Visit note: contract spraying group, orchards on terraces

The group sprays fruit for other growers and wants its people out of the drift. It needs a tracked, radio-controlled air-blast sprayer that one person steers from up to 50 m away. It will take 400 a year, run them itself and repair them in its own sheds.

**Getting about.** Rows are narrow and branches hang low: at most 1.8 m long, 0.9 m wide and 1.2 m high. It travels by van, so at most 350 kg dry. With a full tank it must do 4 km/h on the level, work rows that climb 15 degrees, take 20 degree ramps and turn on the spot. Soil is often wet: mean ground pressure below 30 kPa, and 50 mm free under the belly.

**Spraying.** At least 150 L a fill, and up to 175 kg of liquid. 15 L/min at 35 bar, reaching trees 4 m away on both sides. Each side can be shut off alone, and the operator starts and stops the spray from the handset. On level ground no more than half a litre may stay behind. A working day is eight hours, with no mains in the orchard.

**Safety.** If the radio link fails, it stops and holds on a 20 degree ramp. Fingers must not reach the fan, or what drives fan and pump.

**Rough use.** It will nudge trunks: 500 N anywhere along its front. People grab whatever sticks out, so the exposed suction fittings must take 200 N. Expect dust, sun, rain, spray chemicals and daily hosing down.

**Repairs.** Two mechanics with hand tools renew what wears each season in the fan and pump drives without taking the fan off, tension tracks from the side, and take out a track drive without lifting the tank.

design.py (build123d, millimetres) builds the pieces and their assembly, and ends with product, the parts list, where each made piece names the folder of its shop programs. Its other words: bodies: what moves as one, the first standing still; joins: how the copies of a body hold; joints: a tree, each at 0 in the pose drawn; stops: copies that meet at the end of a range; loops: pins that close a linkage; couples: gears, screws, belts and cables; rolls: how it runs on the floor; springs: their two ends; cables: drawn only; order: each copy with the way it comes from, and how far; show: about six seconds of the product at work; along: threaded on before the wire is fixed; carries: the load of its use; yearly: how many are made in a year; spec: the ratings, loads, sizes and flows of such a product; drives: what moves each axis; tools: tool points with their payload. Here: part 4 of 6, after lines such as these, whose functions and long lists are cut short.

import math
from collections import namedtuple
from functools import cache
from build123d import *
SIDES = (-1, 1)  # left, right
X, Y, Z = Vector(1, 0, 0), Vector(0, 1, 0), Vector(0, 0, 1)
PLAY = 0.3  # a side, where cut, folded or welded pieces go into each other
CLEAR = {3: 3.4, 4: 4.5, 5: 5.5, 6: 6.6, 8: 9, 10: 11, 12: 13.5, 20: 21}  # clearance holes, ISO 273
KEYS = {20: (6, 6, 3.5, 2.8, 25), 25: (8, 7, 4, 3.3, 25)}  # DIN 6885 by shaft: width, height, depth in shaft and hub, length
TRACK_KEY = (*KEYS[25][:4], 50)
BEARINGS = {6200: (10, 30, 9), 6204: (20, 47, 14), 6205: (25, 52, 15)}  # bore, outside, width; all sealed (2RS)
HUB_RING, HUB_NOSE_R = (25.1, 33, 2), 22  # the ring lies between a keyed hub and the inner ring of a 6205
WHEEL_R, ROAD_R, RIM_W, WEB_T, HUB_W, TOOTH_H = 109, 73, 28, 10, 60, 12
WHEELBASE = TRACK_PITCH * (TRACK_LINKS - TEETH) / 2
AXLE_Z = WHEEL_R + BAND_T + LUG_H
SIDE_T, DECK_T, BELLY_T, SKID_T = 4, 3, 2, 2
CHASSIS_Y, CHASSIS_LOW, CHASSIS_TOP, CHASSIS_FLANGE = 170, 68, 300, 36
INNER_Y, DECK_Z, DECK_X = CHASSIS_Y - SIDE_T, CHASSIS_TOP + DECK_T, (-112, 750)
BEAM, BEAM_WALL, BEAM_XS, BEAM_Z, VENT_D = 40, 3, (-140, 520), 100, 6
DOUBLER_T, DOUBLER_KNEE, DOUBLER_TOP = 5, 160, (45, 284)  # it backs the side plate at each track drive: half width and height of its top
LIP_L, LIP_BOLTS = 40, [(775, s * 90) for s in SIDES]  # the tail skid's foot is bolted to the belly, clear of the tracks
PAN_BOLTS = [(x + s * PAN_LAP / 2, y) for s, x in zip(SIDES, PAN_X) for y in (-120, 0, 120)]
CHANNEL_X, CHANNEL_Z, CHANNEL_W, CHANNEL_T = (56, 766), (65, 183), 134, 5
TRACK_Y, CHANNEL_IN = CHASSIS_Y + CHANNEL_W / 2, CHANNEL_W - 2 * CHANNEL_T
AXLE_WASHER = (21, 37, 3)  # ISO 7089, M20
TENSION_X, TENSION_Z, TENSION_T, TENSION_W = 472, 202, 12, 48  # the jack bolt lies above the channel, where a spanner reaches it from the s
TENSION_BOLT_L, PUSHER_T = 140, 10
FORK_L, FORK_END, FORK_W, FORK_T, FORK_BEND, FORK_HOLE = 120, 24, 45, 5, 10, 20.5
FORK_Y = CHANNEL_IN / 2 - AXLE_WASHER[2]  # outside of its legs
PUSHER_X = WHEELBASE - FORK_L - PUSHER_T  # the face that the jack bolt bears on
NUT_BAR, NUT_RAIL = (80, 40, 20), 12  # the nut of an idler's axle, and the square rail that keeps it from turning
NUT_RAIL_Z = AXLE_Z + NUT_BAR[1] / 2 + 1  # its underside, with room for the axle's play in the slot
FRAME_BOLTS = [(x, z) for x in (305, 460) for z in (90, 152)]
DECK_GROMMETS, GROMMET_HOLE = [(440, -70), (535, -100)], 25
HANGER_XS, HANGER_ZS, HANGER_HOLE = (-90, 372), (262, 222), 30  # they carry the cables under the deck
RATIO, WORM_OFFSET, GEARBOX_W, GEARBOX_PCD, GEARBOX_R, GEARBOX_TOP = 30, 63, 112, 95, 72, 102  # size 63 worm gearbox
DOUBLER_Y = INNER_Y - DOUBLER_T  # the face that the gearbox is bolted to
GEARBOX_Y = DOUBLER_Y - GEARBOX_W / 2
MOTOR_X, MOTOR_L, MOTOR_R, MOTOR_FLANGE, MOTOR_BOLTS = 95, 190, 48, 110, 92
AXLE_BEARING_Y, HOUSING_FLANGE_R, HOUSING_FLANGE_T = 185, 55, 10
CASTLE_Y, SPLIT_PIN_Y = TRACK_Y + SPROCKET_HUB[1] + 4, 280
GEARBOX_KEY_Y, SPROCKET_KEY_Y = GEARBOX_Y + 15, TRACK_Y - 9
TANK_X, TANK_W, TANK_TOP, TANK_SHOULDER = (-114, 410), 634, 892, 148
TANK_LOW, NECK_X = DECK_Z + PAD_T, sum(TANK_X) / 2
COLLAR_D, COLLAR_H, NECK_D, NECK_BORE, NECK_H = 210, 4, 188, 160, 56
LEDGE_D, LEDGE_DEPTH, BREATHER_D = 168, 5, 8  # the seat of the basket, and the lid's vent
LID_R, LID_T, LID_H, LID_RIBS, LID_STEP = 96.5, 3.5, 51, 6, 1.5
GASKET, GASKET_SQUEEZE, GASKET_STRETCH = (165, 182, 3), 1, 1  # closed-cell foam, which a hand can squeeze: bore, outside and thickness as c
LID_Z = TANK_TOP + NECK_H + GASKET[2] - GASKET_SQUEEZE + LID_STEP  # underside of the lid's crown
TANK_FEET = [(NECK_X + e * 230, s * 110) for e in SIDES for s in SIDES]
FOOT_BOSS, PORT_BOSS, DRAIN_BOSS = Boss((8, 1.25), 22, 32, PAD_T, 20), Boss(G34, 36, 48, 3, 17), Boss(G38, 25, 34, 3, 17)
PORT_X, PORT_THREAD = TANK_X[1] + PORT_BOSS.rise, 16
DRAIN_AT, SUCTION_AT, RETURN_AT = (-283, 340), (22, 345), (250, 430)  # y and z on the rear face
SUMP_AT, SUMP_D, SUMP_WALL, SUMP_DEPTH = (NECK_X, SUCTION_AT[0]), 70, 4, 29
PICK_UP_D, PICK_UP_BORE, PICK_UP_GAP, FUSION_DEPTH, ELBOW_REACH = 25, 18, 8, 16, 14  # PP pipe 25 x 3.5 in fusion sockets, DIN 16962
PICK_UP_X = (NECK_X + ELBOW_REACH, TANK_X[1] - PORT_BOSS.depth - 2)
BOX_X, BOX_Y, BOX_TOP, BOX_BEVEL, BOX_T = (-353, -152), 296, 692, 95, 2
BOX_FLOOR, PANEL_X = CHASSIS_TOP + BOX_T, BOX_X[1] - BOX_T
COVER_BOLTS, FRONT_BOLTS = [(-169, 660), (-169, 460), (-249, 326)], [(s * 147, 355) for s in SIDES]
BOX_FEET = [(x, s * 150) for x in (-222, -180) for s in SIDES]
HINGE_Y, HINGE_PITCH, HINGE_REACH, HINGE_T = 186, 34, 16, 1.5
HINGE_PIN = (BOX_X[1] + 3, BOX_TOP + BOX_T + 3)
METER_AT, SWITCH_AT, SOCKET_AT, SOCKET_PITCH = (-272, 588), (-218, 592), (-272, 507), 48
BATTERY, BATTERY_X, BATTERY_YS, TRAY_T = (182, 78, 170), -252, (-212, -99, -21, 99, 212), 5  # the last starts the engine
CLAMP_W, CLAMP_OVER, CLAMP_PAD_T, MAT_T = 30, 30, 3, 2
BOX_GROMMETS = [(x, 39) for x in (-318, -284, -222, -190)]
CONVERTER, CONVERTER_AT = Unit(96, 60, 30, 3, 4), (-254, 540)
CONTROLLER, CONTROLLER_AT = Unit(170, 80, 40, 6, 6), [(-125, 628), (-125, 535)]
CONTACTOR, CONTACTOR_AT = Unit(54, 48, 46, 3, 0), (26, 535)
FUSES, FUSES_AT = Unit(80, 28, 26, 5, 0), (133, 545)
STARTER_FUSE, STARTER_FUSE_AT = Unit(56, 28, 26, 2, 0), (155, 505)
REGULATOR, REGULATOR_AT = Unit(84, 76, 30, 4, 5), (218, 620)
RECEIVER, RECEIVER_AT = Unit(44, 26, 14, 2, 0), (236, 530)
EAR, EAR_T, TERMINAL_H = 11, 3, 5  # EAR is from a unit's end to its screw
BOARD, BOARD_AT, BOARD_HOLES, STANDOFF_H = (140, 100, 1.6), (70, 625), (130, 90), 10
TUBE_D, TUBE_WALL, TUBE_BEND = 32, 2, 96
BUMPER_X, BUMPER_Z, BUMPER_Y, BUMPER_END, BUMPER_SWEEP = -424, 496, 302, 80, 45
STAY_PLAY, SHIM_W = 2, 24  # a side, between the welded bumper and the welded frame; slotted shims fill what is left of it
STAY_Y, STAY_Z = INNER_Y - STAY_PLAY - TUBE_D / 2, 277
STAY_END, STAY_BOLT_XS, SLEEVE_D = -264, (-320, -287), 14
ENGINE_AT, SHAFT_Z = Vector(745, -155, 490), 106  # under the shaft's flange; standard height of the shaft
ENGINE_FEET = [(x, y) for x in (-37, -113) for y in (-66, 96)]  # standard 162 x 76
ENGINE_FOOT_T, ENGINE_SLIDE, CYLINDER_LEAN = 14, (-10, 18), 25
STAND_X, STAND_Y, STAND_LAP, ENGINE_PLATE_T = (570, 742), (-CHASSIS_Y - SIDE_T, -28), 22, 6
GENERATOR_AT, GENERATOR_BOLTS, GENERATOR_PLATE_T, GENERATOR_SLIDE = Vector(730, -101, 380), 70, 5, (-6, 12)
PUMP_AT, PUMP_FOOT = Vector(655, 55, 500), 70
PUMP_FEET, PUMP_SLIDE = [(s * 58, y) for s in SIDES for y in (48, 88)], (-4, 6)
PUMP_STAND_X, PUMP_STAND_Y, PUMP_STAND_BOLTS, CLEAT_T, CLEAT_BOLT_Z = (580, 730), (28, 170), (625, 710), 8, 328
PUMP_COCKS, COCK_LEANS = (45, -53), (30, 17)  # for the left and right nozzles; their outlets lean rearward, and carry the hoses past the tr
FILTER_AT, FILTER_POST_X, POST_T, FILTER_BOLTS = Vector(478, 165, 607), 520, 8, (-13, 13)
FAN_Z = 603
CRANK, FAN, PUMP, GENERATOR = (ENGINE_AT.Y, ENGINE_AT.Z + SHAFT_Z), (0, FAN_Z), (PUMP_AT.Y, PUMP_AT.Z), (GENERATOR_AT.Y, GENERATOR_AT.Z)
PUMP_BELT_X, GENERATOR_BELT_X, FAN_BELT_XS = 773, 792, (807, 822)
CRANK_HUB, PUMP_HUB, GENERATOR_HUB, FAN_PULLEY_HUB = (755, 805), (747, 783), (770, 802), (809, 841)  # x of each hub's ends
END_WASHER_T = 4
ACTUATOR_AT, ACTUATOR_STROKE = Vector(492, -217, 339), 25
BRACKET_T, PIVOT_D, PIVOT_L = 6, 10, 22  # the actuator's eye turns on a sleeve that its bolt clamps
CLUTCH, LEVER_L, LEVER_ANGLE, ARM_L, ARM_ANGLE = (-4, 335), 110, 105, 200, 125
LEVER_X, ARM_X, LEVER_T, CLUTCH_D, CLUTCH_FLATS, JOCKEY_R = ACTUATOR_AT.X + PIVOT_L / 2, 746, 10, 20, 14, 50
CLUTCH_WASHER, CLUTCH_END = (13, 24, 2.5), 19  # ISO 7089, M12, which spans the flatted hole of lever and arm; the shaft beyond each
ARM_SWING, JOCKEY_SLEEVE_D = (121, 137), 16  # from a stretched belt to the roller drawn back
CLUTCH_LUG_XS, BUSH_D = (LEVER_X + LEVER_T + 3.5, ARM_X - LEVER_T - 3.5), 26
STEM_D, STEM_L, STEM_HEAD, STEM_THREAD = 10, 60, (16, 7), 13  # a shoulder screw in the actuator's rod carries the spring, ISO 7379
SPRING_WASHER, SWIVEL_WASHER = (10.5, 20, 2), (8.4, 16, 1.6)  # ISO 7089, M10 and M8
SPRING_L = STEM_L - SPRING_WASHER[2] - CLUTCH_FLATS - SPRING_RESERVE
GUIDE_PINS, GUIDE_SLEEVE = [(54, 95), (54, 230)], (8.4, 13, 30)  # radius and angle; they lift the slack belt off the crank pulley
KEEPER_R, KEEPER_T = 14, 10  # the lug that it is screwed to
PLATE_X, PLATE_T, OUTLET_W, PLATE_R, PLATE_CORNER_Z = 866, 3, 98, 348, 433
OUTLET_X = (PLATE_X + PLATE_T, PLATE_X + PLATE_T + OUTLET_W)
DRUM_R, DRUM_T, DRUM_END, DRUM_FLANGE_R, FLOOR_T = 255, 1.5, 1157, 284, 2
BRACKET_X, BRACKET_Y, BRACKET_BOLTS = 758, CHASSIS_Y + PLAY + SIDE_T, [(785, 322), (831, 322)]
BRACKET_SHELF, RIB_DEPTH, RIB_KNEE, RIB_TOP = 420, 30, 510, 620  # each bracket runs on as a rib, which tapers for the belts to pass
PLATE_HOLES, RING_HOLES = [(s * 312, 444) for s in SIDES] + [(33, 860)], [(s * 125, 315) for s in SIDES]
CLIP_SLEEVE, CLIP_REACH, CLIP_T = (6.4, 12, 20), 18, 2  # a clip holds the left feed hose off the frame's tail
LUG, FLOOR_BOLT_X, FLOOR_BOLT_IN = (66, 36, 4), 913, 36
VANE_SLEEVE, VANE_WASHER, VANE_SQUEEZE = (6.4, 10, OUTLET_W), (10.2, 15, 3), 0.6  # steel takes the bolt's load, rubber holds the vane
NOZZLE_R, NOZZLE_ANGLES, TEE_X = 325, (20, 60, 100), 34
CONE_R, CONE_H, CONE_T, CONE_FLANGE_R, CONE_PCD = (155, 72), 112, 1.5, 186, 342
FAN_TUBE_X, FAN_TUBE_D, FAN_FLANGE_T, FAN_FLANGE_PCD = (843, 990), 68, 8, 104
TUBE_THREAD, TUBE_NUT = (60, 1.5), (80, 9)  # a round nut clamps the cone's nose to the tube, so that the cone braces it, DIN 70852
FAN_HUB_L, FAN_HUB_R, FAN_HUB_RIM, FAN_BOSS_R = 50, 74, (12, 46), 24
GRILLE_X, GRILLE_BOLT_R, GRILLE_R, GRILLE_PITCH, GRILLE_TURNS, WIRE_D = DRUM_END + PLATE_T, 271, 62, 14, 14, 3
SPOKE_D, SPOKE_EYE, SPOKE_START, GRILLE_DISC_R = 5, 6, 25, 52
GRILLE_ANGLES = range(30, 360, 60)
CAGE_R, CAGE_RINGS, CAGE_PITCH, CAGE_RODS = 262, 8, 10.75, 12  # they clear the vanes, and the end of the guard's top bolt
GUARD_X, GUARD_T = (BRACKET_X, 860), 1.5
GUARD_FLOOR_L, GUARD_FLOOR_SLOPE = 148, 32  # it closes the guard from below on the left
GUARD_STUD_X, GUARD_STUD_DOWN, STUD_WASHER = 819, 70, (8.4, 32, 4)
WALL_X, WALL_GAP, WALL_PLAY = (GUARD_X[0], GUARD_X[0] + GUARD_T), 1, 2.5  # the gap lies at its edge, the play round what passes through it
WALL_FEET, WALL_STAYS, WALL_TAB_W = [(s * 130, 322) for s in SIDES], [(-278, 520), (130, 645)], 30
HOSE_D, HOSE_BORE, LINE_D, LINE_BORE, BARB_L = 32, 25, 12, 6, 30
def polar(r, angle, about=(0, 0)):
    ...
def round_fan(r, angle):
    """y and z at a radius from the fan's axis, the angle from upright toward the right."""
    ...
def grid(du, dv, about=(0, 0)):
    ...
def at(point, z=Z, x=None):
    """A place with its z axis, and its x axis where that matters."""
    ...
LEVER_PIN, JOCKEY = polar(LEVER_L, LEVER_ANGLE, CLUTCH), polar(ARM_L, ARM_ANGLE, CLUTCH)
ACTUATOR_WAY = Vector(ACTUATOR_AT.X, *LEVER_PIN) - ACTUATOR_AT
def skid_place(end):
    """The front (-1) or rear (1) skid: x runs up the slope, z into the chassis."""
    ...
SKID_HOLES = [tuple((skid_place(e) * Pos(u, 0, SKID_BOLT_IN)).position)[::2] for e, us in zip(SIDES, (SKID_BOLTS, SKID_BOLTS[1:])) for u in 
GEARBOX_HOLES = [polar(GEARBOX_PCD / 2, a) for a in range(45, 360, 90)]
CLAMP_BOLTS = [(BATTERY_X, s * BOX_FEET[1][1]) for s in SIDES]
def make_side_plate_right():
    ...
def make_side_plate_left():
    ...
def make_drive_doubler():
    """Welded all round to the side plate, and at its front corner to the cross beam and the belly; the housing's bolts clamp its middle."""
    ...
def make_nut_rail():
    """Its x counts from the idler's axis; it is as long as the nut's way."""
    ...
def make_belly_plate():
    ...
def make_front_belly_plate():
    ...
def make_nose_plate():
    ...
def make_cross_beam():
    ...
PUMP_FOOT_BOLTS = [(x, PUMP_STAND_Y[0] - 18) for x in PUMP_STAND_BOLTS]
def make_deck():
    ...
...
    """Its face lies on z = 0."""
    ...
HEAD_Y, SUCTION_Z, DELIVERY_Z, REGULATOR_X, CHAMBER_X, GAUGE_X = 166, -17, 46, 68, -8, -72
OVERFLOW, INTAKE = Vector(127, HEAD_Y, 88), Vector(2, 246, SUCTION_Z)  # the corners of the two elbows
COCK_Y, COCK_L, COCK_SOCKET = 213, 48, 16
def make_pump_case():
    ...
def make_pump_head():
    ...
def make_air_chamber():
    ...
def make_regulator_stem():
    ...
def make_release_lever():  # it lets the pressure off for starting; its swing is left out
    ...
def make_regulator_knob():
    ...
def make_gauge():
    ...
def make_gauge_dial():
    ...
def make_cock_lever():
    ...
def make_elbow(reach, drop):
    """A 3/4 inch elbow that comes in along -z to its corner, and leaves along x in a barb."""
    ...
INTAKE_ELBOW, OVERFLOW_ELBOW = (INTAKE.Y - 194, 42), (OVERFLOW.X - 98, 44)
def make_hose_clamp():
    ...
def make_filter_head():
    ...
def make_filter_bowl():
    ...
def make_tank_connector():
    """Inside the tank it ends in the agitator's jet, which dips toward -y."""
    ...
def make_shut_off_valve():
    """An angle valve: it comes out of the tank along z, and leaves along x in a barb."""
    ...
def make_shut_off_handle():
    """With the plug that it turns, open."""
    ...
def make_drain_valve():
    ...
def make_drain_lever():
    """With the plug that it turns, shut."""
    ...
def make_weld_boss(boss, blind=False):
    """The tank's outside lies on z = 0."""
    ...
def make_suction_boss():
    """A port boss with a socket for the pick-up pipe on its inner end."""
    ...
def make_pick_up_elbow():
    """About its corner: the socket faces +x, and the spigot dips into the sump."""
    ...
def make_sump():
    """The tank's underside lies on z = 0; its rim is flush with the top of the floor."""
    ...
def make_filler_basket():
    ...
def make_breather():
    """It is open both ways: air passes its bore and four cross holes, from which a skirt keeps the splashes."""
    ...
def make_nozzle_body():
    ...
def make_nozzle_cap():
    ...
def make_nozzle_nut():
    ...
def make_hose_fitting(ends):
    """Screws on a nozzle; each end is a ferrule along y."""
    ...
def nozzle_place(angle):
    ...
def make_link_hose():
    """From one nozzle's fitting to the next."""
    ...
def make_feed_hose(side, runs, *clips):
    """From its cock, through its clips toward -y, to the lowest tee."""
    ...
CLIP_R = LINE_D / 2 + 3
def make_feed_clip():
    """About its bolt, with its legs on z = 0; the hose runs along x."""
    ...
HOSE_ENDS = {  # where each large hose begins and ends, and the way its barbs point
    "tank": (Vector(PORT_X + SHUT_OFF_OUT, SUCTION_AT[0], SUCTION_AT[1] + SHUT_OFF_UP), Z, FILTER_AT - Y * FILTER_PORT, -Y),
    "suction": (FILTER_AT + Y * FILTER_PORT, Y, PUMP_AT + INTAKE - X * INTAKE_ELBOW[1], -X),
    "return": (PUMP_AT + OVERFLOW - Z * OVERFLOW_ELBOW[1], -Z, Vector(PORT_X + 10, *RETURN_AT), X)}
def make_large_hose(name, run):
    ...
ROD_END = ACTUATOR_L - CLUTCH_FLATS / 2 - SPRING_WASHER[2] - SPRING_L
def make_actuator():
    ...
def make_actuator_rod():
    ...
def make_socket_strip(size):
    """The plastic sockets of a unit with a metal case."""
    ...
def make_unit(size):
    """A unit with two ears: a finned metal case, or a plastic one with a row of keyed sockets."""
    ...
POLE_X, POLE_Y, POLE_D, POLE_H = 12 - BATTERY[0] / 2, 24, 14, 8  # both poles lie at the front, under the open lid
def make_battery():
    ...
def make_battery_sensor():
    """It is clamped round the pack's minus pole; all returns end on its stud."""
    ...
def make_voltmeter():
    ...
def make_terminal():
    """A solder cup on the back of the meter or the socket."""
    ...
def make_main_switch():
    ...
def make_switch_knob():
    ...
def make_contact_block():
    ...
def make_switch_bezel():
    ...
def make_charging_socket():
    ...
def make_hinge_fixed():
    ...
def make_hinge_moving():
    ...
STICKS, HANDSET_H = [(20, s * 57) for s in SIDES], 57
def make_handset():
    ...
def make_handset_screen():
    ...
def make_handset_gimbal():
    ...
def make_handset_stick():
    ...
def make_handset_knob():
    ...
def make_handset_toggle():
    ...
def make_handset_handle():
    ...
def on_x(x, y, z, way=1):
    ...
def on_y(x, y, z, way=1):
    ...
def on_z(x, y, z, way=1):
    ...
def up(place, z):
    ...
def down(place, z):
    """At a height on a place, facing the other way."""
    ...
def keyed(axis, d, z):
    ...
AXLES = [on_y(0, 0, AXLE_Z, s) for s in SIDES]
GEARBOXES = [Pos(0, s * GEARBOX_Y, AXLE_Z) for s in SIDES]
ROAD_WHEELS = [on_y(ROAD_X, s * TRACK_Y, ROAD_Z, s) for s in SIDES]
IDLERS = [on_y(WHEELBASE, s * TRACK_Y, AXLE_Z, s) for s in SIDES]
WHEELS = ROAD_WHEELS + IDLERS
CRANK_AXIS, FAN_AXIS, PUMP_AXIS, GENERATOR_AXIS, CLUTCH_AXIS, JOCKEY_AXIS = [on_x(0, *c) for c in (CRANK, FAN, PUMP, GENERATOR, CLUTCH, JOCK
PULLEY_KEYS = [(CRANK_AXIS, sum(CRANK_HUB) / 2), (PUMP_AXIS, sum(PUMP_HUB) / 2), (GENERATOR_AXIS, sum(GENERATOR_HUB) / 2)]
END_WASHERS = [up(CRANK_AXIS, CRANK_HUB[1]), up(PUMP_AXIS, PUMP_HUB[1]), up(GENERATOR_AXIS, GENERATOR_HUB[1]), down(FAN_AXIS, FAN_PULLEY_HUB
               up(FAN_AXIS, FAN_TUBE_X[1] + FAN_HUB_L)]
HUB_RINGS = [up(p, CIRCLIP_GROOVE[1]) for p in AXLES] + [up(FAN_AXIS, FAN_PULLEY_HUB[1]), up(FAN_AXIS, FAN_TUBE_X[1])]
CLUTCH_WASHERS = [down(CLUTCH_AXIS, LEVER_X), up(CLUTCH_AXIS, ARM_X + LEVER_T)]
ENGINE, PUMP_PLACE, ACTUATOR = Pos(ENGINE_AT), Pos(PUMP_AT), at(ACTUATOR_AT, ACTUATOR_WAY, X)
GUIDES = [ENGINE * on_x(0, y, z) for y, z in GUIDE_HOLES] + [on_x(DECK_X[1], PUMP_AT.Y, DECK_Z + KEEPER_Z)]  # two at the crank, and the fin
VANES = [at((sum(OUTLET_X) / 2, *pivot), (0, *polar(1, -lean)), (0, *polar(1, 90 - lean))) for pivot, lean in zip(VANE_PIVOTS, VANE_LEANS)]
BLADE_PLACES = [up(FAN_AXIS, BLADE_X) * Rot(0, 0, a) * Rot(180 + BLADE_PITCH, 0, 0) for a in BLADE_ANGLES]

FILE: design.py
LUG_SEATS = [(floor_bolt_place(s), FLOOR_T) for s in SIDES] + [(guard_stud_place(), GUARD_T)]
UNIT_PLACES = [on_x(PANEL_X, *centre, -1) for _, centre in PANEL_UNITS]
CONVERTER_PLACE = at((CONVERTER_AT[0], BOX_Y - BOX_T, CONVERTER_AT[1]), -Y, X)
METER, SWITCH, SOCKET = [at((x, -BOX_Y, z), -Y, X) for x, z in (METER_AT, SWITCH_AT, SOCKET_AT)]
SWITCH_BACKS, METER_BACKS, SOCKET_BACKS = [[place * Pos(s * u, s * v, -depth) for s in SIDES] for place, u, v,
                                           depth in ((SWITCH, 0, 12, 52), (METER, 0, 13, 26), (SOCKET, 10, 6, 24))]
BOARD_X, BATTERY_TOP = BOX_X[1] - STANDOFF_H, BOX_FLOOR + MAT_T + BATTERY[2]
DRAIN = at((PORT_X, *DRAIN_AT), X, Z)
SHUT_OFF = at((PORT_X, *SUCTION_AT), X, Z)
ACTUATOR_PIN, SWIVEL_PLACE = (ACTUATOR_AT.Y, ACTUATOR_AT.Z), at((LEVER_X, *LEVER_PIN), X, ACTUATOR_WAY)
GUARD_FLOOR = at((BRACKET_X, -BRACKET_Y, BRACKET_SHELF - GUARD_T), (0, *polar(1, 270 - GUARD_FLOOR_SLOPE)), X)
SENSOR = Pos(BATTERY_X + POLE_X, BATTERY_YS[0] - POLE_Y, BATTERY_TOP)
HANDSET = Pos(NECK_X - 6, 5, LID_Z + LID_T)
HOSE_CLAMPS = [at(end + way * BARB_L / 2, way, x) for (a, u, b, v), turns in zip(HOSE_ENDS.values(), ((Y, Z), (-X, Y), (Y, Y)))
               for end, way, x in zip((a, b), (u, v), turns)]
CLIP = on_x(OUTLET_X[1] + PLATE_T + CLIP_SLEEVE[2], *RING_HOLES[1])
CLIPPED = (CLIP * Pos(0, -CLIP_REACH, CLIP_R)).position
HOSE_RUNS = {"tank": (70, (452, 22, 520), 85), "suction": (77, 110), "return": (124, (690, 250, 330), 90),
             -1: [(60, (795, 300, 395), (895, 278, 302), 115), (70, (1030, -90, 265), (1003, -255, 365), 70)],
             1: [(85, (725, 308, 327), (915, 312, 303), 160)]}

# Bolts and screws: the function of their kind, size, length, the grip under their nuts (0 in a tapped hole), and where their heads seat.
# Those without a locking patch or a nylon-insert nut go in with medium threadlocker, but for the tension bolts, which have lock nuts,
# and the idlers' axles, which are slackened to tension the tracks and are held by their 300 N m
Bolts = namedtuple("Bolts", "make d length grip seats")
BOLTS = {
    "Skid": Bolts(make_flange_bolt, 8, 16, SIDE_T + PLAY + SKID_T, [on_y(x, s * CHASSIS_Y, z, s) for x, z in SKID_HOLES for s in SIDES]),
    "Lip": Bolts(make_flange_bolt, 8, 12, BELLY_T + SKID_T, [on_z(x, y, CHASSIS_LOW, -1) for x, y in LIP_BOLTS]),
    "Pan": Bolts(make_flange_bolt, 8, 12, 2 * BELLY_T, [on_z(x, y, CHASSIS_LOW - BELLY_T, -1) for x, y in PAN_BOLTS]),
    "Bumper": Bolts(make_flange_bolt, 8, 50, SIDE_T + STAY_PLAY + TUBE_D, [on_y(x, s * CHASSIS_Y, STAY_Z, s) for s in SIDES for x in STAY_BOLT_XS]),
    "Frame": Bolts(make_flange_bolt, 8, 20, SIDE_T + CHANNEL_T, [on_y(x, s * INNER_Y, z, -s) for s in SIDES for x, z in FRAME_BOLTS]),
    "Housing": Bolts(make_cap_screw, 8, 35, 0, [p * Pos(u, v, CHASSIS_Y + HOUSING_FLANGE_T) for p in AXLES for u, v in GEARBOX_HOLES]),
    "Motor": Bolts(make_cap_screw, 8, 20, 0, [p * on_x(MOTOR_X + 8, y, z) for p in GEARBOXES for y,
                                              z in grid(MOTOR_BOLTS, MOTOR_BOLTS, (0, WORM_OFFSET))]),
    "Axle": Bolts(make_hex_bolt, 20, 170, CHANNEL_W + SIDE_T + 2 * AXLE_WASHER[2], [up(p, CHANNEL_W / 2 + AXLE_WASHER[2]) for p in WHEELS]),
    "Tension": Bolts(make_hex_bolt, 12, TENSION_BOLT_L, 0, [on_x(PUSHER_X - TENSION_BOLT_L, s * TRACK_Y, TENSION_Z, -1) for s in SIDES]),
    "Shaft end": Bolts(make_flange_bolt, 8, 20, 0, [up(p, END_WASHER_T) for p in END_WASHERS]),
    "Outer engine": Bolts(make_flange_bolt, 8, 30, ENGINE_PLATE_T + ENGINE_FOOT_T,
                          [ENGINE * on_z(x, y, -ENGINE_PLATE_T, -1) for x, y in ENGINE_FEET if y < 0]),
    "Inner engine": Bolts(make_flange_bolt, 8, 35, SIDE_T + ENGINE_PLATE_T + ENGINE_FOOT_T,
                          [ENGINE * on_z(x, y, -ENGINE_PLATE_T - SIDE_T, -1) for x, y in ENGINE_FEET if y > 0]),
    "Generator": Bolts(make_flange_bolt, 8, 20, 0,
                       [on_x(GENERATOR_AT.X + GENERATOR_PLATE_T, y, z) for y, z in grid(GENERATOR_BOLTS, GENERATOR_BOLTS, GENERATOR)]),
    "Pump": Bolts(make_flange_bolt, 8, 25, 12 + SIDE_T, [PUMP_PLACE * Pos(x, y, 12 - PUMP_FOOT) for x, y in PUMP_FEET]),
    "Stand": Bolts(make_flange_bolt, 8, 20, SIDE_T + DECK_T, [Pos(x, y, DECK_Z + SIDE_T) for x, y in PUMP_FOOT_BOLTS]),
    "Cleat": Bolts(make_flange_bolt, 8, 16, 0, [on_y(x, PUMP_STAND_Y[1], CLEAT_BOLT_Z) for x in PUMP_STAND_BOLTS]),
    "Filter": Bolts(make_flange_bolt, 6, 20, 0, [on_x(FILTER_POST_X + POST_T, FILTER_AT.Y + y, FILTER_AT.Z) for y in FILTER_BOLTS]),
    "Actuator": Bolts(make_flange_bolt, 6, 35, PIVOT_L + BRACKET_T, [on_x(LEVER_X - PIVOT_L, *ACTUATOR_PIN, -1)]),
    "Guide": Bolts(make_cap_screw, 8, 45, 0, [up(p, GUIDE_SLEEVE[2]) for p in GUIDES]),
    "Jockey": Bolts(make_hex_bolt, 10, 30, 0, [up(JOCKEY_AXIS, JOCKEY_BEARING_X + BEARINGS[6200][2])]),
    "Bracket": Bolts(make_flange_bolt, 8, 20, BRACKET_Y - INNER_Y, [on_y(x, s * BRACKET_Y, z, s) for s in SIDES for x, z in BRACKET_BOLTS]),
    "Tube": Bolts(make_flange_bolt, 8, 12, 0, [on_x(OUTLET_X[0], y, z) for y, z in TUBE_HOLES]),
    "Cone": Bolts(make_flange_bolt, 6, 10, PLATE_T + CONE_T, [on_x(OUTLET_X[0] + CONE_T, y, z) for y, z in CONE_HOLES]),
    "Blade": Bolts(make_hex_bolt, 6, 45, FAN_HUB_RIM[1] - FAN_HUB_RIM[0], [FAN_AXIS * Pos(*p, FAN_TUBE_X[1] + FAN_HUB_RIM[1]) for p in BLADE_BOLTS]),
    "Vane": Bolts(make_hex_bolt, 6, 120, OUTLET_W + 2 * PLATE_T, [on_x(OUTLET_X[1] + PLATE_T, y, z) for y, z in VANE_PIVOTS]),
    "Lug": Bolts(make_flange_bolt, 8, 16, FLOOR_T + LUG[2], [floor_bolt_place(s) for s in SIDES]),
    "Slope": Bolts(make_flange_bolt, 8, 20, STUD_WASHER[2] + GUARD_T + LUG[2], [up(guard_stud_place(), STUD_WASHER[2])]),
    "Wall foot": Bolts(make_flange_bolt, 6, 12, GUARD_T + DECK_T, [on_x(WALL_X[1], y, z) for y, z in WALL_FEET]),
    "Wall stay": Bolts(make_flange_bolt, 6, 12, GUARD_T + PLATE_T, [on_x(WALL_X[0], y, z, -1) for y, z in WALL_STAYS]),
    "Guard": Bolts(make_flange_bolt, 8, 16, GUARD_T + PLATE_T, [on_x(PLATE_X - GUARD_T, y, z, -1) for y, z in GUARD_HOLES]),
    "Clip": Bolts(make_flange_bolt, 6, 35, CLIP_T + CLIP_SLEEVE[2] + PLATE_T, [up(CLIP, CLIP_T)]),
    "Grille": Bolts(make_flange_bolt, 6, 16, SPOKE_D + PLATE_T, [on_x(GRILLE_X + SPOKE_D, *round_fan(GRILLE_BOLT_R, a)) for a in GRILLE_ANGLES]),
    "Tank": Bolts(make_flange_bolt, 8, 20, 0, [on_z(x, y, CHASSIS_TOP, -1) for x, y in TANK_FEET]),
    "Box": Bolts(make_flange_bolt, 8, 20, TRAY_T + BOX_T + SIDE_T, [Pos(x, y, BOX_FLOOR + TRAY_T) for x, y in BOX_FEET]),

    "Battery": Bolts(make_hex_bolt, 8, 190, MAT_T + BATTERY[2] + CLAMP_PAD_T + 2 * BOX_T + SIDE_T,
                     [Pos(x, y, BATTERY_TOP + CLAMP_PAD_T + BOX_T) for x, y in CLAMP_BOLTS]),
    "Cover": Bolts(make_flange_bolt, 8, 16, 2 * BOX_T + PLAY, [on_y(x, s * BOX_Y, z, s) for s in SIDES for x, z in COVER_BOLTS]),
    "Front": Bolts(make_flange_bolt, 6, 12, 2 * BOX_T, [on_x(BOX_X[0], y, z, -1) for y, z in FRONT_BOLTS]),
    "Panel": Bolts(make_pan_screw, 5, 8, BOX_T + EAR_T, [on_x(PANEL_X - EAR_T, y, z, -1) for y, z in PANEL_HOLES]),
    "Converter": Bolts(make_pan_screw, 5, 12, BOX_T + EAR_T, [on_y(x, BOX_Y, z) for x, z in ears(CONVERTER, CONVERTER_AT)]),
    "Socket": Bolts(make_pan_screw, 4, 12, BOX_T + 3, [on_y(x, -BOX_Y - 3, z, -1) for x, z in SOCKET_HOLES]),
    "Board": Bolts(make_pan_screw, 3, 8, 0, [on_x(BOARD_X - BOARD[2], y, z, -1) for y, z in grid(*BOARD_HOLES, BOARD_AT)]),
    "Hinge": Bolts(make_pan_screw, 4, 10, BOX_T + HINGE_T, [on_x(BOX_X[1] + HINGE_T, y, HINGE_PIN[1] - HINGE_REACH) for y in HINGE_YS]),
    "Lid": Bolts(make_pan_screw, 4, 10, BOX_T + HINGE_T, [Pos(HINGE_PIN[0] - HINGE_REACH, y, BOX_TOP + BOX_T + HINGE_T) for y in HINGE_YS])}


SIDE_PLATES = ["Side plate left-1", "Side plate right-1"]
CARRIERS = {  # where no spanner reaches, the piece that each nut is projection-welded to, or, under M6, clinched into
    "Skid": ["Skid plate-1"] * 4 + ["Tail skid-1"] * 2, "Lip": ["Tail skid-1"] * 2, "Pan": ["Front belly plate-1"] * 3 + ["Belly plate-1"] * 3,
    "Frame": ["Track frame left-1"] * 4 + ["Track frame right-1"] * 4, "Stand": ["Deck-1"] * 2,
    "Bracket": SIDE_PLATES[:1] * 2 + SIDE_PLATES[1:] * 2, "Box": SIDE_PLATES * 2, "Battery": SIDE_PLATES, "Guard": ["Front plate-1"] * 3,
    "Cone": ["Front plate-1"] * len(CONE_HOLES), "Lug": ["Plate lug-1", "Plate lug-2"], "Slope": ["Plate lug-3"],
    "Wall foot": ["Deck-1"] * 2, "Wall stay": ["Guard stay-1", "Guard stay-2"], "Cover": ["Box back-1"] * 6,
    "Front": ["Box back-1"] * 2, "Hinge": ["Box back-1"] * 4, "Panel": ["Box back-1"] * len(PANEL_HOLES)}


def bolts(name):
    make, d, length, _, seats = BOLTS[name]
    return [seat * make(d, length) for seat in seats]


def nuts(name):
    """Of the loose nuts, flange bolts take flange nuts, and all others nylon-insert nuts."""
    make, d, _, grip, seats = BOLTS[name]
    if name in CARRIERS:
        nut = make_weld_nut(d) if d in WELD_NUTS else make_clinch_nut(d)
    else:
        nut = make_flange_nut(d) if make is make_flange_bolt else make_nut(d, True)
    return [down(seat, -grip) * nut for seat in seats]


if __name__ == "__main__":
    assembly = Compound(children=[
        Pos() * make_side_plate_left(),  # Side plate left-1
        Pos() * make_side_plate_right(),  # Side plate right-1
        *[Pos(0, s * (DOUBLER_Y + DOUBLER_T / 2)) * make_drive_doubler() for s in SIDES],  # Drive doubler
        *[Pos(WHEELBASE, s * (INNER_Y - NUT_RAIL / 2), NUT_RAIL_Z) * make_nut_rail() for s in SIDES],  # Nut rail
        Pos() * make_belly_plate(),  # Belly plate-1
        Pos() * make_front_belly_plate(),  # Front belly plate-1
        Pos() * make_nose_plate(),  # Nose plate-1
        *[Pos(x, 0, BEAM_Z) * make_cross_beam() for x in BEAM_XS],  # Cross beam
        Pos() * make_deck(),  # Deck-1
        *[Pos(x, 0) * make_cable_hanger() for x in HANGER_XS],  # Cable hanger
        *[on_x(x, 0, z) * make_grommet(HANGER_HOLE, DECK_T) for x, z in zip(HANGER_XS + HANGER_XS[:1], HANGER_ZS[:1] + HANGER_ZS)],  # Hanger grommet
        Pos(0, -TRACK_Y) * make_track_frame_left(),  # Track frame left-1
        Pos(0, TRACK_Y) * make_track_frame_right(),  # Track frame right-1
        *bolts("Frame"),  # Frame bolt
        *nuts("Frame"),  # Frame nut
        *[Pos(TENSION_X, s * TRACK_Y, TENSION_Z) * make_tension_plate() for s in SIDES],  # Tension plate
        Pos() * make_engine_stand(),  # Engine stand-1
        Pos() * make_stand_wall(),  # Stand wall-1
        Pos() * make_engine_plate(),  # Engine plate-1
        Pos(GENERATOR_AT) * make_generator_plate(),  # Generator plate-1
        *[Pos(x, *CLUTCH) * make_clutch_lug() for x in CLUTCH_LUG_XS],  # Clutch lug
        Pos(LEVER_X, ACTUATOR_AT.Y, ACTUATOR_AT.Z) * make_actuator_bracket(),  # Actuator bracket-1
        Pos(DECK_X[1], PUMP_AT.Y, DECK_Z) * make_belt_keeper(),  # Belt keeper-1
        Pos() * make_pump_cleat(),  # Pump cleat-1
        Pos() * make_filter_post(),  # Filter post-1
        skid_place(-1) * make_skid_plate(),  # Skid plate-1
        skid_place(1) * make_tail_skid(),  # Tail skid-1
        *bolts("Skid"),  # Skid bolt
        *nuts("Skid"),  # Skid nut
        *bolts("Lip"),  # Lip bolt
        *nuts("Lip"),  # Lip nut
        Pos() * make_belly_pan(),  # Belly pan-1
        *bolts("Pan"),  # Pan bolt
        *nuts("Pan"),  # Pan nut
        Pos(BUMPER_X, 0, BUMPER_Z) * make_bumper_bar(),  # Bumper bar-1
        *[Pos(BUMPER_X, s * STAY_Y, BUMPER_Z) * make_bumper_stay() for s in SIDES],  # Bumper stay
        Pos() * make_bumper_plate(),  # Bumper plate-1
        *[down(p, -SIDE_T - STAY_PLAY) * make_ring(CLEAR[8], SLEEVE_D, TUBE_D) for p in BOLTS["Bumper"].seats],  # Bumper sleeve
        *[down(p, -SIDE_T) * make_slotted_shim() for p in BOLTS["Bumper"].seats],  # Bumper shim
        *[on_x(STAY_END, s * STAY_Y, STAY_Z) * make_tube_plug() for s in SIDES],  # Stay plug
        *bolts("Bumper"),  # Bumper bolt
        *nuts("Bumper"),  # Bumper nut

        *[p * make_gearbox_housing() for p in GEARBOXES],  # Gearbox
        *[up(p, GEARBOX_Y) * make_worm_wheel() for p in AXLES],  # Worm wheel
        *[p * make_worm() for p in GEARBOXES],  # Worm
        *[p * make_motor_case() for p in GEARBOXES],  # Motor case
        *[p * make_motor_stator() for p in GEARBOXES],  # Motor stator
        *[p * make_motor_rotor() for p in GEARBOXES],  # Motor rotor
        *[p * make_brake_body() for p in GEARBOXES],  # Brake body
        *[p * make_brake_disc() for p in GEARBOXES],  # Brake disc
        *bolts("Motor"),  # Motor bolt
        *[p * make_axle_housing() for p in AXLES],  # Axle housing
        *bolts("Housing"),  # Housing bolt
        *[p * make_sprocket_shaft() for p in AXLES],  # Sprocket shaft
        *[keyed(p, 25, GEARBOX_KEY_Y) * make_key(TRACK_KEY) for p in AXLES],  # Gearbox key
        *[up(p, AXLE_BEARING_Y) * make_bearing_ring(6205, False) for p in AXLES],  # Axle bearing inner
        *[up(p, AXLE_BEARING_Y) * make_bearing_ring(6205, True) for p in AXLES],  # Axle bearing outer
        *[up(p, CIRCLIP_GROOVE[1]) * make_circlip() for p in AXLES],  # Circlip
        *[p * make_ring(*HUB_RING) for p in HUB_RINGS],  # Hub ring
        *[keyed(p, 25, SPROCKET_KEY_Y) * make_key(TRACK_KEY) for p in AXLES],  # Sprocket key
        *[up(p, TRACK_Y) * make_sprocket() for p in AXLES],  # Sprocket
        *[up(p, CASTLE_Y - 4) * make_ring(21, 44, 4) for p in AXLES],  # Sprocket washer
        *[up(p, CASTLE_Y) * make_castle_nut() for p in AXLES],  # Castle nut
        *[up(p, SPLIT_PIN_Y) * make_split_pin() for p in AXLES],  # Split pin
        *[p * make_ring(8.4, 32, END_WASHER_T) for p in END_WASHERS],  # End washer
        *bolts("Shaft end"),  # Shaft end bolt

        *[p * make_road_wheel() for p in ROAD_WHEELS],  # Road wheel
        *[p * make_idler() for p in IDLERS],  # Idler
        *[face(p, s * WHEEL_SEAT) * make_bearing_ring(6204, False) for p in WHEELS for face, s in ((up, 1), (down, -1))],  # Wheel bearing inner
        *[face(p, s * WHEEL_SEAT) * make_bearing_ring(6204, True) for p in WHEELS for face, s in ((up, 1), (down, -1))],  # Wheel bearing outer
        *[up(p, z) * make_wheel_spacer() for p, z in [(p, -WHEEL_SEAT) for p in WHEELS] + [(p, z) for p in ROAD_WHEELS for z in (HUB_W / 2, -CHANNEL_IN / 2)]],  # Wheel spacer
        *[up(p, z) * make_idler_spacer() for p in IDLERS for z in (HUB_W / 2, FORK_T - FORK_Y)],  # Idler spacer
        *[Pos(WHEELBASE, s * TRACK_Y, AXLE_Z) * make_idler_fork() for s in SIDES],  # Idler fork
        *[Pos(PUSHER_X, s * TRACK_Y, AXLE_Z) * make_fork_pusher() for s in SIDES],  # Fork pusher
        *[up(p, z) * make_ring(*AXLE_WASHER) for p in IDLERS for z in (FORK_Y, -CHANNEL_IN / 2)],  # Fork washer
        *bolts("Tension"),  # Tension bolt
        *[on_x(TENSION_X, s * TRACK_Y, TENSION_Z, -1) * make_thin_nut(12) for s in SIDES],  # Tension nut
        *[up(p, z) * make_ring(*AXLE_WASHER) for p in WHEELS for z in (CHANNEL_W / 2, -CHANNEL_W / 2 - SIDE_T - AXLE_WASHER[2])],  # Axle washer
        *bolts("Axle"),  # Axle bolt
        *nuts("Axle")[:2],  # Axle nut
        *[up(p, -CHANNEL_W / 2 - SIDE_T - AXLE_WASHER[2]) * make_nut_bar() for p in IDLERS],  # Nut bar
        *[Pos(0, s * TRACK_Y, AXLE_Z) * make_track() for s in SIDES],  # Track

        ENGINE * make_engine_block(),  # Engine block-1
        ENGINE * make_engine_shroud(),  # Engine shroud-1
        ENGINE * make_fuel_tank(),  # Fuel tank-1
        ENGINE * make_fuel_cap(),  # Fuel cap-1
        ENGINE * make_air_cleaner(),  # Air cleaner-1
        ENGINE * make_plug_cap(),  # Plug cap-1
        ENGINE * make_carburettor(),  # Carburettor-1
        ENGINE * make_muffler(),  # Muffler-1
        ENGINE * make_rocker_cover(),  # Rocker cover-1
        ENGINE * make_starter(),  # Starter-1
        ENGINE * make_solenoid(),  # Solenoid-1
        ENGINE * make_dipstick(),  # Dipstick-1
        ENGINE * make_key_box(),  # Key box-1
        ENGINE * make_ignition_key(),  # Ignition key-1
        CRANK_AXIS * make_output_shaft(ENGINE_AT.X - 139.9, CRANK_HUB),  # Crankshaft-1
        *bolts("Outer engine"),  # Outer engine bolt
        *nuts("Outer engine"),  # Outer engine nut
        *bolts("Inner engine"),  # Inner engine bolt
        *nuts("Inner engine"),  # Inner engine nut
        on_x(*GENERATOR_AT) * make_generator(),  # Generator-1
        GENERATOR_AXIS * make_output_shaft(GENERATOR_AT.X - 149.9, GENERATOR_HUB),  # Generator rotor-1
        *bolts("Generator"),  # Generator bolt
        Pos() * make_pump_stand(),  # Pump stand-1
        *bolts("Stand"),  # Stand bolt
        *nuts("Stand"),  # Stand nut
        *bolts("Cleat"),  # Cleat bolt
        PUMP_PLACE * make_pump_case(),  # Pump case-1
        PUMP_PLACE * make_pump_head(),  # Pump head-1
        PUMP_PLACE * make_air_chamber(),  # Air chamber-1
        PUMP_PLACE * make_regulator_stem(),  # Regulator stem-1
        PUMP_PLACE * make_regulator_knob(),  # Regulator knob-1
        PUMP_PLACE * make_release_lever(),  # Release lever-1
        PUMP_PLACE * make_gauge(),  # Gauge-1
        PUMP_PLACE * make_gauge_dial(),  # Gauge dial-1
        *[PUMP_PLACE * Pos(x, COCK_Y, DELIVERY_Z + 14) * make_cock_lever() for x in PUMP_COCKS],  # Cock lever
        at(PUMP_AT + INTAKE, -Y, -X) * make_elbow(*INTAKE_ELBOW),  # Intake elbow-1
        at(PUMP_AT + OVERFLOW, -X, -Z) * make_elbow(*OVERFLOW_ELBOW),  # Overflow elbow-1
        PUMP_AXIS * make_output_shaft(PUMP_AT.X - 49.9, PUMP_HUB),  # Pump crank-1
        *bolts("Pump"),  # Pump bolt
        *nuts("Pump"),  # Pump nut
        *[keyed(axis, 20, z) * make_key(KEYS[20]) for axis, z in PULLEY_KEYS],  # Pulley key
        CRANK_AXIS * make_crank_pulley(),  # Crank pulley-1
        PUMP_AXIS * make_pump_pulley(),  # Pump pulley-1
        GENERATOR_AXIS * make_generator_pulley(),  # Generator pulley-1
        Pos(PUMP_BELT_X, 0) * make_belt(PUMP_BELT),  # Pump belt-1
        *[p * make_ring(*GUIDE_SLEEVE) for p in GUIDES],  # Guide sleeve
        *bolts("Guide"),  # Guide bolt
        Pos(GENERATOR_BELT_X, 0) * make_belt(GENERATOR_BELT),  # Generator belt-1
        *[Pos(x, 0) * make_belt(FAN_BELT) for x in FAN_BELT_XS],  # Fan belt

        *[p * make_flanged_bush() for p in (up(CLUTCH_AXIS, CLUTCH_LUG_XS[0] - 3), down(CLUTCH_AXIS, CLUTCH_LUG_XS[1] + LEVER_T + 3))],  # Clutch bush
        CLUTCH_AXIS * make_clutch_shaft(),  # Clutch shaft-1
        up(CLUTCH_AXIS, LEVER_X) * make_clutch_lever(),  # Clutch lever-1
        up(CLUTCH_AXIS, ARM_X) * make_clutch_arm(),  # Clutch arm-1
        *[p * make_ring(*CLUTCH_WASHER) for p in CLUTCH_WASHERS],  # Clutch washer
        *[up(p, CLUTCH_WASHER[2]) * make_nut(12, True) for p in CLUTCH_WASHERS],  # Clutch nut
        up(JOCKEY_AXIS, ARM_X + LEVER_T) * make_ring(10.2, JOCKEY_SLEEVE_D, JOCKEY_BEARING_X - ARM_X - LEVER_T),  # Jockey sleeve-1
        up(JOCKEY_AXIS, JOCKEY_BEARING_X) * make_bearing_ring(6200, False),  # Jockey bearing inner-1
        up(JOCKEY_AXIS, JOCKEY_BEARING_X) * make_bearing_ring(6200, True),  # Jockey bearing outer-1
        up(JOCKEY_AXIS, JOCKEY_BEARING_X) * make_jockey_roller(),  # Jockey roller-1
        *bolts("Jockey"),  # Jockey bolt
        ACTUATOR * make_actuator(),  # Actuator-1
        ACTUATOR * make_actuator_rod(),  # Actuator rod-1
        on_x(LEVER_X, *ACTUATOR_PIN, -1) * make_ring(6.2, PIVOT_D, PIVOT_L),  # Pivot sleeve-1
        *bolts("Actuator"),  # Actuator bolt
        *nuts("Actuator"),  # Actuator nut
        up(ACTUATOR, ROD_END + STEM_L) * make_shoulder_screw(),  # Spring stem-1
        up(ACTUATOR, ROD_END) * make_clutch_spring(),  # Clutch spring-1
        up(ACTUATOR, ROD_END + SPRING_L) * make_ring(*SPRING_WASHER),  # Spring washer-1
        SWIVEL_PLACE * make_swivel(),  # Swivel-1
        up(SWIVEL_PLACE, SWIVEL_SHOULDER) * make_ring(*SWIVEL_WASHER),  # Swivel washer-1
        up(SWIVEL_PLACE, SWIVEL_SHOULDER + SWIVEL_WASHER[2]) * make_nut(8, True),  # Swivel nut-1

        Pos() * make_front_plate(),  # Front plate-1
        *[Pos(0, s * (BRACKET_Y - SIDE_T / 2)) * make_fan_bracket() for s in SIDES],  # Fan bracket
        *[seat * Pos(OUTLET_X[0] - FLOOR_BOLT_X, 0, -t) * make_plate_lug() for seat, t in LUG_SEATS],  # Plate lug
        GUARD_FLOOR * make_guard_floor(),  # Guard floor-1
        *bolts("Bracket"),  # Bracket bolt
        *nuts("Bracket"),  # Bracket nut
        FAN_AXIS * make_bearing_tube(),  # Bearing tube-1
        up(FAN_AXIS, PLATE_X - FAN_FLANGE_T) * make_tube_flange(),  # Tube flange-1
        *bolts("Tube"),  # Tube bolt
        up(FAN_AXIS, OUTLET_X[0]) * make_air_cone(),  # Air cone-1
        *bolts("Cone"),  # Cone bolt
        *nuts("Cone"),  # Cone nut
        up(FAN_AXIS, CONE_NOSE_X + CONE_T) * make_round_nut(),  # Tube nut-1
        FAN_AXIS * make_fan_shaft(),  # Fan shaft-1
        *[up(FAN_AXIS, z) * make_bearing_ring(6205, False) for z in (FAN_TUBE_X[0], FAN_SEATS[1])],  # Fan bearing inner
        *[up(FAN_AXIS, z) * make_bearing_ring(6205, True) for z in (FAN_TUBE_X[0], FAN_SEATS[1])],  # Fan bearing outer
        *[keyed(FAN_AXIS, 25, z) * make_key(KEYS[25]) for z in FAN_KEYS],  # Fan key
        FAN_AXIS * make_fan_pulley(),  # Fan pulley-1
        up(FAN_AXIS, FAN_TUBE_X[1]) * make_fan_hub(),  # Fan hub-1
        up(FAN_AXIS, FAN_TUBE_X[1]) * make_hub_cap(),  # Hub cap-1
        *[p * make_fan_blade() for p in BLADE_PLACES],  # Fan blade
        *bolts("Blade"),  # Blade bolt
        *nuts("Blade"),  # Blade nut
        Pos() * make_ring_plate(),  # Ring plate-1
        Pos() * make_outlet_floor(),  # Outlet floor-1
        up(FAN_AXIS, OUTLET_X[1] + PLATE_T) * make_drum(),  # Drum-1
        up(FAN_AXIS, DRUM_END) * make_drum_flange(),  # Drum flange-1
        *[up(FAN_AXIS, OUTLET_X[1]) * Rot(0, 0, (k + 0.5) * 360 / CAGE_RODS) * Pos(CAGE_R - WIRE_D / 2, 0) * make_cage_rod() for k in range(CAGE_RODS)],  # Cage rod
        *[up(FAN_AXIS, OUTLET_X[1] + WIRE_D / 2 - CAGE_PITCH * (k + 1)) * make_cage_ring() for k in range(CAGE_RINGS)],  # Cage ring
        *[p * make_vane() for p in VANES],  # Vane
        *[on_x(OUTLET_X[0], y, z) * make_ring(*VANE_SLEEVE) for y, z in VANE_PIVOTS],  # Vane sleeve
        *[on_x(OUTLET_X[1], y, z, -1) * make_ring(*VANE_WASHER) for y, z in VANE_PIVOTS],  # Vane washer
        *bolts("Vane"),  # Vane bolt
        *nuts("Vane"),  # Vane nut
        *[up(FAN_AXIS, GRILLE_X + SPOKE_D / 2) * Rot(0, 0, 90 - a) * make_grille_spoke() for a in GRILLE_ANGLES],  # Grille spoke
        up(FAN_AXIS, GRILLE_X + SPOKE_D + WIRE_D / 2) * make_grille_wire(),  # Grille wire-1
        up(FAN_AXIS, GRILLE_X + SPOKE_D) * make_grille_disc(),  # Grille disc-1
        *bolts("Grille"),  # Grille bolt
        *nuts("Grille"),  # Grille nut
        Pos() * make_belt_guard(),  # Belt guard-1
        *bolts("Guard"),  # Guard bolt
        *nuts("Guard"),  # Guard nut
        *bolts("Lug"),  # Lug bolt
        *nuts("Lug"),  # Lug nut
        guard_stud_place() * make_ring(*STUD_WASHER),  # Slope washer-1
        *bolts("Slope"),  # Slope bolt
        *nuts("Slope"),  # Slope nut
        Pos() * make_guard_wall(),  # Guard wall-1
        *[Pos(0, y, z) * make_guard_stay() for y, z in WALL_STAYS],  # Guard stay
        *bolts("Wall foot"),  # Wall foot bolt
        *nuts("Wall foot"),  # Wall foot nut
        *bolts("Wall stay"),  # Wall stay bolt
        *nuts("Wall stay"),  # Wall stay nut

        *[nozzle_place(a) * make_nozzle_body() for a in NOZZLES],  # Nozzle body
        *[nozzle_place(a) * make_nozzle_cap() for a in NOZZLES],  # Nozzle cap
        *[nozzle_place(a) * make_nozzle_nut() for a in NOZZLES],  # Nozzle nut
        *[nozzle_place(a) * on_x(21, 0, 0) * make_ring(LINE_BORE, 12.6, 1.25) for a in NOZZLES],  # Nozzle seal
        *[nozzle_place(s * NOZZLE_ANGLES[0]) * Rot(180 * (s < 0), 0, 0) * make_hose_fitting([1]) for s in SIDES],  # Hose elbow
        *[nozzle_place(s * a) * make_hose_fitting(SIDES) for s in SIDES for a in NOZZLE_ANGLES[1:]],  # Hose tee
        *[nozzle_place(min(s * a, s * b)) * make_link_hose() for s in SIDES for a, b in zip(NOZZLE_ANGLES, NOZZLE_ANGLES[1:])],  # Link hose
        Pos() * make_feed_hose(-1, HOSE_RUNS[-1], CLIPPED),  # Left feed hose-1

        Pos() * make_feed_hose(1, HOSE_RUNS[1]),  # Right feed hose-1
        CLIP * make_feed_clip(),  # Feed clip-1
        down(CLIP, 0) * make_ring(*CLIP_SLEEVE),  # Clip sleeve-1
        *bolts("Clip"),  # Clip bolt
        *nuts("Clip"),  # Clip nut
        Pos(FILTER_AT) * make_filter_head(),  # Filter head-1
        Pos(FILTER_AT) * make_filter_bowl(),  # Filter bowl-1
        *bolts("Filter"),  # Filter bolt
        Pos() * make_large_hose("tank", HOSE_RUNS["tank"]),  # Tank hose-1
        Pos() * make_large_hose("suction", HOSE_RUNS["suction"]),  # Suction hose-1
        Pos() * make_large_hose("return", HOSE_RUNS["return"]),  # Return hose-1
        *[p * make_hose_clamp() for p in HOSE_CLAMPS],  # Hose clamp
        Pos() * make_tank(),  # Tank-1
        Pos() * make_tank_front(),  # Tank front-1
        Pos() * make_tank_rear(),  # Tank rear-1
        Pos() * make_tank_floor(),  # Tank floor-1
        Pos() * make_tank_baffle(),  # Tank baffle-1
        Pos(NECK_X, 0, TANK_TOP) * make_filler_neck(),  # Filler neck-1
        *[on_z(x, y, TANK_LOW, -1) * make_weld_boss(FOOT_BOSS, True) for x, y in TANK_FEET],  # Tank insert
        on_x(TANK_X[1], *RETURN_AT) * make_weld_boss(PORT_BOSS),  # Port boss-1
        on_x(TANK_X[1], *SUCTION_AT) * make_suction_boss(),  # Suction boss-1
        on_x(PICK_UP_X[0], *SUCTION_AT) * make_ring(PICK_UP_BORE, PICK_UP_D, PICK_UP_X[1] - PICK_UP_X[0]),  # Pick-up pipe-1
        Pos(NECK_X, *SUCTION_AT) * make_pick_up_elbow(),  # Pick-up elbow-1
        Pos(*SUMP_AT, TANK_LOW) * make_sump(),  # Sump-1
        on_x(TANK_X[1], *DRAIN_AT) * make_weld_boss(DRAIN_BOSS),  # Drain boss-1
        *[Pos(0, y, DECK_Z) * make_tank_pad() for _, y in TANK_FEET[:2]],  # Tank pad
        *bolts("Tank"),  # Tank bolt
        SHUT_OFF * make_shut_off_valve(),  # Shut-off valve-1
        SHUT_OFF * make_shut_off_handle(),  # Shut-off handle-1
        on_x(PORT_X, *RETURN_AT) * make_tank_connector(),  # Tank connector-1
        DRAIN * make_drain_valve(),  # Drain valve-1
        DRAIN * make_drain_lever(),  # Drain lever-1
        Pos(NECK_X, 0, TANK_TOP + NECK_H - LEDGE_DEPTH) * make_filler_basket(),  # Filler basket-1
        Pos(NECK_X, 0, LID_Z) * make_tank_lid(),  # Tank lid-1
        Pos(NECK_X, 0, LID_Z - LID_STEP - GASKET[2]) * make_lid_gasket(),  # Lid gasket-1
        Pos(NECK_X, 0, LID_Z) * make_breather(),  # Breather-1

        Pos() * make_box_back(),  # Box back-1
        *bolts("Box"),  # Box bolt
        *nuts("Box"),  # Box nut
        *[Pos(x, y, BOX_FLOOR) * make_grommet(GROMMET_HOLE, BOX_T) for x, y in BOX_GROMMETS],  # Box grommet
        *[Pos(x, y, DECK_Z) * make_grommet(GROMMET_HOLE, DECK_T) for x, y in DECK_GROMMETS],  # Deck grommet
        on_x(BOX_X[1], *AERIAL_AT) * make_grommet(12, BOX_T),  # Aerial grommet-1
        Pos(0, 0, BOX_FLOOR) * make_battery_tray(),  # Battery tray-1
        *[Pos(BATTERY_X, y, BOX_FLOOR) * make_battery_mat() for y in BATTERY_YS],  # Battery mat
        *[Pos(BATTERY_X, y, BOX_FLOOR + MAT_T) * make_battery() for y in BATTERY_YS],  # Battery
        SENSOR * make_battery_sensor(),  # Battery sensor-1
        Pos(BATTERY_X, 0, BATTERY_TOP) * make_clamp_pad(),  # Clamp pad-1
        Pos(BATTERY_X, 0, BATTERY_TOP + CLAMP_PAD_T) * make_battery_clamp(),  # Battery clamp-1
        *bolts("Battery"),  # Battery bolt
        *nuts("Battery"),  # Battery nut
        *[p * make_unit(CONTROLLER) for p in UNIT_PLACES[:2]],  # Motor controller
        *[p * make_socket_strip(CONTROLLER) for p in UNIT_PLACES[:2]],  # Controller sockets
        UNIT_PLACES[2] * make_unit(CONTACTOR),  # Contactor-1
        UNIT_PLACES[3] * make_unit(FUSES),  # Fuse block-1
        UNIT_PLACES[4] * make_unit(REGULATOR),  # Charge regulator-1
        UNIT_PLACES[4] * make_socket_strip(REGULATOR),  # Regulator sockets-1
        UNIT_PLACES[5] * make_unit(RECEIVER),  # Receiver-1
        UNIT_PLACES[6] * make_unit(STARTER_FUSE),  # Starter fuse-1
        *bolts("Panel"),  # Panel bolt
        *nuts("Panel"),  # Panel nut
        *[on_x(BOX_X[1], y, z, -1) * make_ring(3, 4.2, STANDOFF_H) for y, z in grid(*BOARD_HOLES, BOARD_AT)],  # Standoff
        on_x(BOARD_X, *BOARD_AT, -1) * make_control_board(),  # Control board-1
        *bolts("Board"),  # Board bolt
        Pos() * make_box_cover(),  # Box cover-1
        *bolts("Cover"),  # Cover bolt
        *nuts("Cover"),  # Cover nut
        *bolts("Front"),  # Front bolt
        *nuts("Front"),  # Front nut
        CONVERTER_PLACE * make_unit(CONVERTER),  # Converter-1
        CONVERTER_PLACE * make_socket_strip(CONVERTER),  # Converter sockets-1
        *bolts("Converter"),  # Converter bolt
        *nuts("Converter"),  # Converter nut
        METER * make_voltmeter(),  # Voltmeter-1
        *[p * make_terminal() for p in METER_BACKS],  # Meter terminal
        SWITCH * make_main_switch(),  # Main switch-1
        SWITCH * make_switch_bezel(),  # Switch bezel-1
        SWITCH * make_switch_knob(),  # Switch knob-1
        SWITCH * make_contact_block(),  # Contact block-1
        SOCKET * make_charging_socket(),  # Charging socket-1
        *[p * make_terminal() for p in SOCKET_BACKS],  # Socket terminal
        *bolts("Socket"),  # Socket bolt
        *nuts("Socket"),  # Socket nut
        Pos() * make_box_lid(),  # Box lid-1
        Pos() * make_box_seal(),  # Box seal-1
        *[at((HINGE_PIN[0], s * HINGE_Y, HINGE_PIN[1]), X, Z) * make_hinge_fixed() for s in SIDES],  # Hinge fixed leaf
        *[Pos(HINGE_PIN[0], s * HINGE_Y, HINGE_PIN[1]) * make_hinge_moving() for s in SIDES],  # Hinge moving leaf
        *bolts("Hinge"),  # Hinge bolt
        *nuts("Hinge"),  # Hinge nut
        *bolts("Lid"),  # Lid bolt
        *nuts("Lid"),  # Lid nut

        HANDSET * make_handset(),  # Handset-1
        up(HANDSET, HANDSET_H + 3) * make_handset_screen(),  # Handset screen-1
        *[HANDSET * Pos(x, y, HANDSET_H - 10) * make_handset_gimbal() for x, y in STICKS],  # Handset gimbal
        *[HANDSET * Pos(x, y, HANDSET_H - 4) * make_handset_stick() for x, y in STICKS],  # Handset stick
        *[HANDSET * Pos(72, s * 12, HANDSET_H) * make_handset_knob() for s in SIDES],  # Handset knob
        *[HANDSET * p * make_handset_toggle() for s in SIDES for p in (Pos(61, s * 56, HANDSET_H), at((71, s * 68, 32), (40, s * 38, 0)))],  # Handset toggle
        HANDSET * make_handset_handle(),  # Handset handle-1
    ])


# The product

def every(name, count):
    return [f"{name}-{k + 1}" for k in range(count)]


def one(*names):
    return [f"{name}-1" for name in names]


def nth(k, *names, per=1):
    """The k-th set of copies of each piece; 0 is the left side."""
    return [f"{name}-{k * per + i + 1}" for name in names for i in range(per)]


def thread(male, d, pitch, start, end):
    return {"male": male, "d": d, "pitch": pitch, "from": list(start), "to": list(end)}


def along_z(male, size, z0, z1, x=0, y=0):
    return thread(male, *(size if isinstance(size, tuple) else (size, PITCHES[size])), (x, y, z0), (x, y, z1))


def made(finish, material, *names, **more):
    return {name: {"folder": name.lower().replace(" ", "_"), "material": material, "finish": finish, **more} for name in names}


def bought(name, finish, material, grams, *threads, **more):
    return {"bought": name, "finish": finish, "material": material, "grams": grams, **({"threads": list(threads)} if threads else {}), **more}


def unit(name, parts):
    return {piece: bought(name, *data) for piece, data in parts.items()}


def fasteners():
    out = {}
    for name, (make, d, length, grip, _) in BOLTS.items():
        if make is make_flange_bolt:
            bolt = bought(f"hex flange bolt M{d} x {length}, class 8.8, zinc plated, DIN 6921, with locking patch",
                          YELLOW_ZINC, "steel, class 8.8", round(d * d * (0.018 * d + 0.006 * length), 1), along_z(True, d, -2, -length))
            nut = bought(f"flange nut M{d}, smooth, class 8, zinc plated, DIN 6923", YELLOW_ZINC, "steel, class 8", round(0.0155 * d ** 3, 1),
                         along_z(False, d, 0, FLANGED[d][3]))
        elif name == "Axle":  # the bearings sit on its plain shank
            bolt = bought(f"part-threaded hexagon bolt M{d} x {length}, class 8.8, zinc plated, DIN 931", YELLOW_ZINC, "steel, class 8.8", 480,
                          along_z(True, d, 52 - length, -length))
            nut = {"bought": f"ISO10511 M{d}", "finish": ZINC}
        else:
            standard = {make_hex_bolt: "ISO4017", make_cap_screw: "ISO4762", make_pan_screw: "ISO7045"}[make]
            bolt, nut = {"bought": f"{standard} M{d}x{length}", "finish": ZINC}, {"bought": f"ISO10511 M{d}", "finish": ZINC}
        if name in CARRIERS:
            nut = bought(f"hexagon weld nut M{d}, DIN 929, unplated", GREY, "steel", round(0.012 * d ** 3, 1),
                         along_z(False, d, 0, WELD_NUTS[d][1])) if d in WELD_NUTS else {"bought": f"CLINCH M{d}"}
        out |= {f"{name} bolt": bolt} | ({f"{name} nut": nut} if grip else {})
    return out


GREY, RED, BLACK, ZINC, YELLOW_ZINC = "#42474b paint", "#e8402a paint", "#17181a paint", "zinc steel", "brass"
S235, DC01, C45, IRON, CUTTING = "mild steel S235", "steel DC01", "steel C45", "cast iron", "free-cutting steel 11SMnPb30"

PIECES = {
    **made(GREY, S235, "Side plate left", "Side plate right", "Belly plate", "Front belly plate", "Nose plate", "Cross beam", "Deck",
           "Track frame left", "Track frame right", "Cable hanger", "Nut rail", "Battery tray", "Engine stand", "Stand wall", "Engine plate",
           "Generator plate", "Clutch lug", "Actuator bracket", "Filter post", "Pump stand", "Front plate", "Fan bracket", "Plate lug", "Ring plate",
           "Drum flange", "Drive doubler", "Guard stay", "Cage rod", "Cage ring"),
    **made(GREY, S235, "Bearing tube", threads=[along_z(True, TUBE_THREAD, TUBE_RELIEF[1], FAN_TUBE_X[1])]),
    **made(GREY, S235, "Pump cleat", threads=[thread(False, 8, 1.25, (x, PUMP_STAND_Y[1] - SIDE_T, CLEAT_BOLT_Z),
                                                     (x, PUMP_STAND_Y[1] - SIDE_T - CLEAT_T, CLEAT_BOLT_Z)) for x in PUMP_STAND_BOLTS]),
    **made(GREY, S235, "Tension plate", threads=[thread(False, 12, PITCHES[12], (0, 0, 0), (TENSION_T, 0, 0))]),
    **made(GREY, S235, "Belt keeper", threads=[thread(False, 8, 1.25, (0, 0, KEEPER_Z), (-KEEPER_T, 0, KEEPER_Z))]),
    **made(ZINC, S235, "Nut bar", threads=[along_z(False, 20, 0, -NUT_BAR[2])]),
    **made(GREY, S235, "Tube flange", threads=[along_z(False, 8, 0, FAN_FLANGE_T, y, z - FAN_Z) for y, z in TUBE_HOLES]),
    **made(GREY, DC01, "Skid plate", "Tail skid", "Belly pan", "Box back", "Box cover", "Box lid", "Battery clamp", "Outlet floor", "Drum", "Air cone",
           "Belt guard", "Guard floor", "Guard wall"),
    **made(RED, S235, "Bumper bar", "Bumper stay", "Bumper plate"),
    **made("#dfe2e4 paint", S235, "Grille wire", "Grille spoke", "Grille disc"),
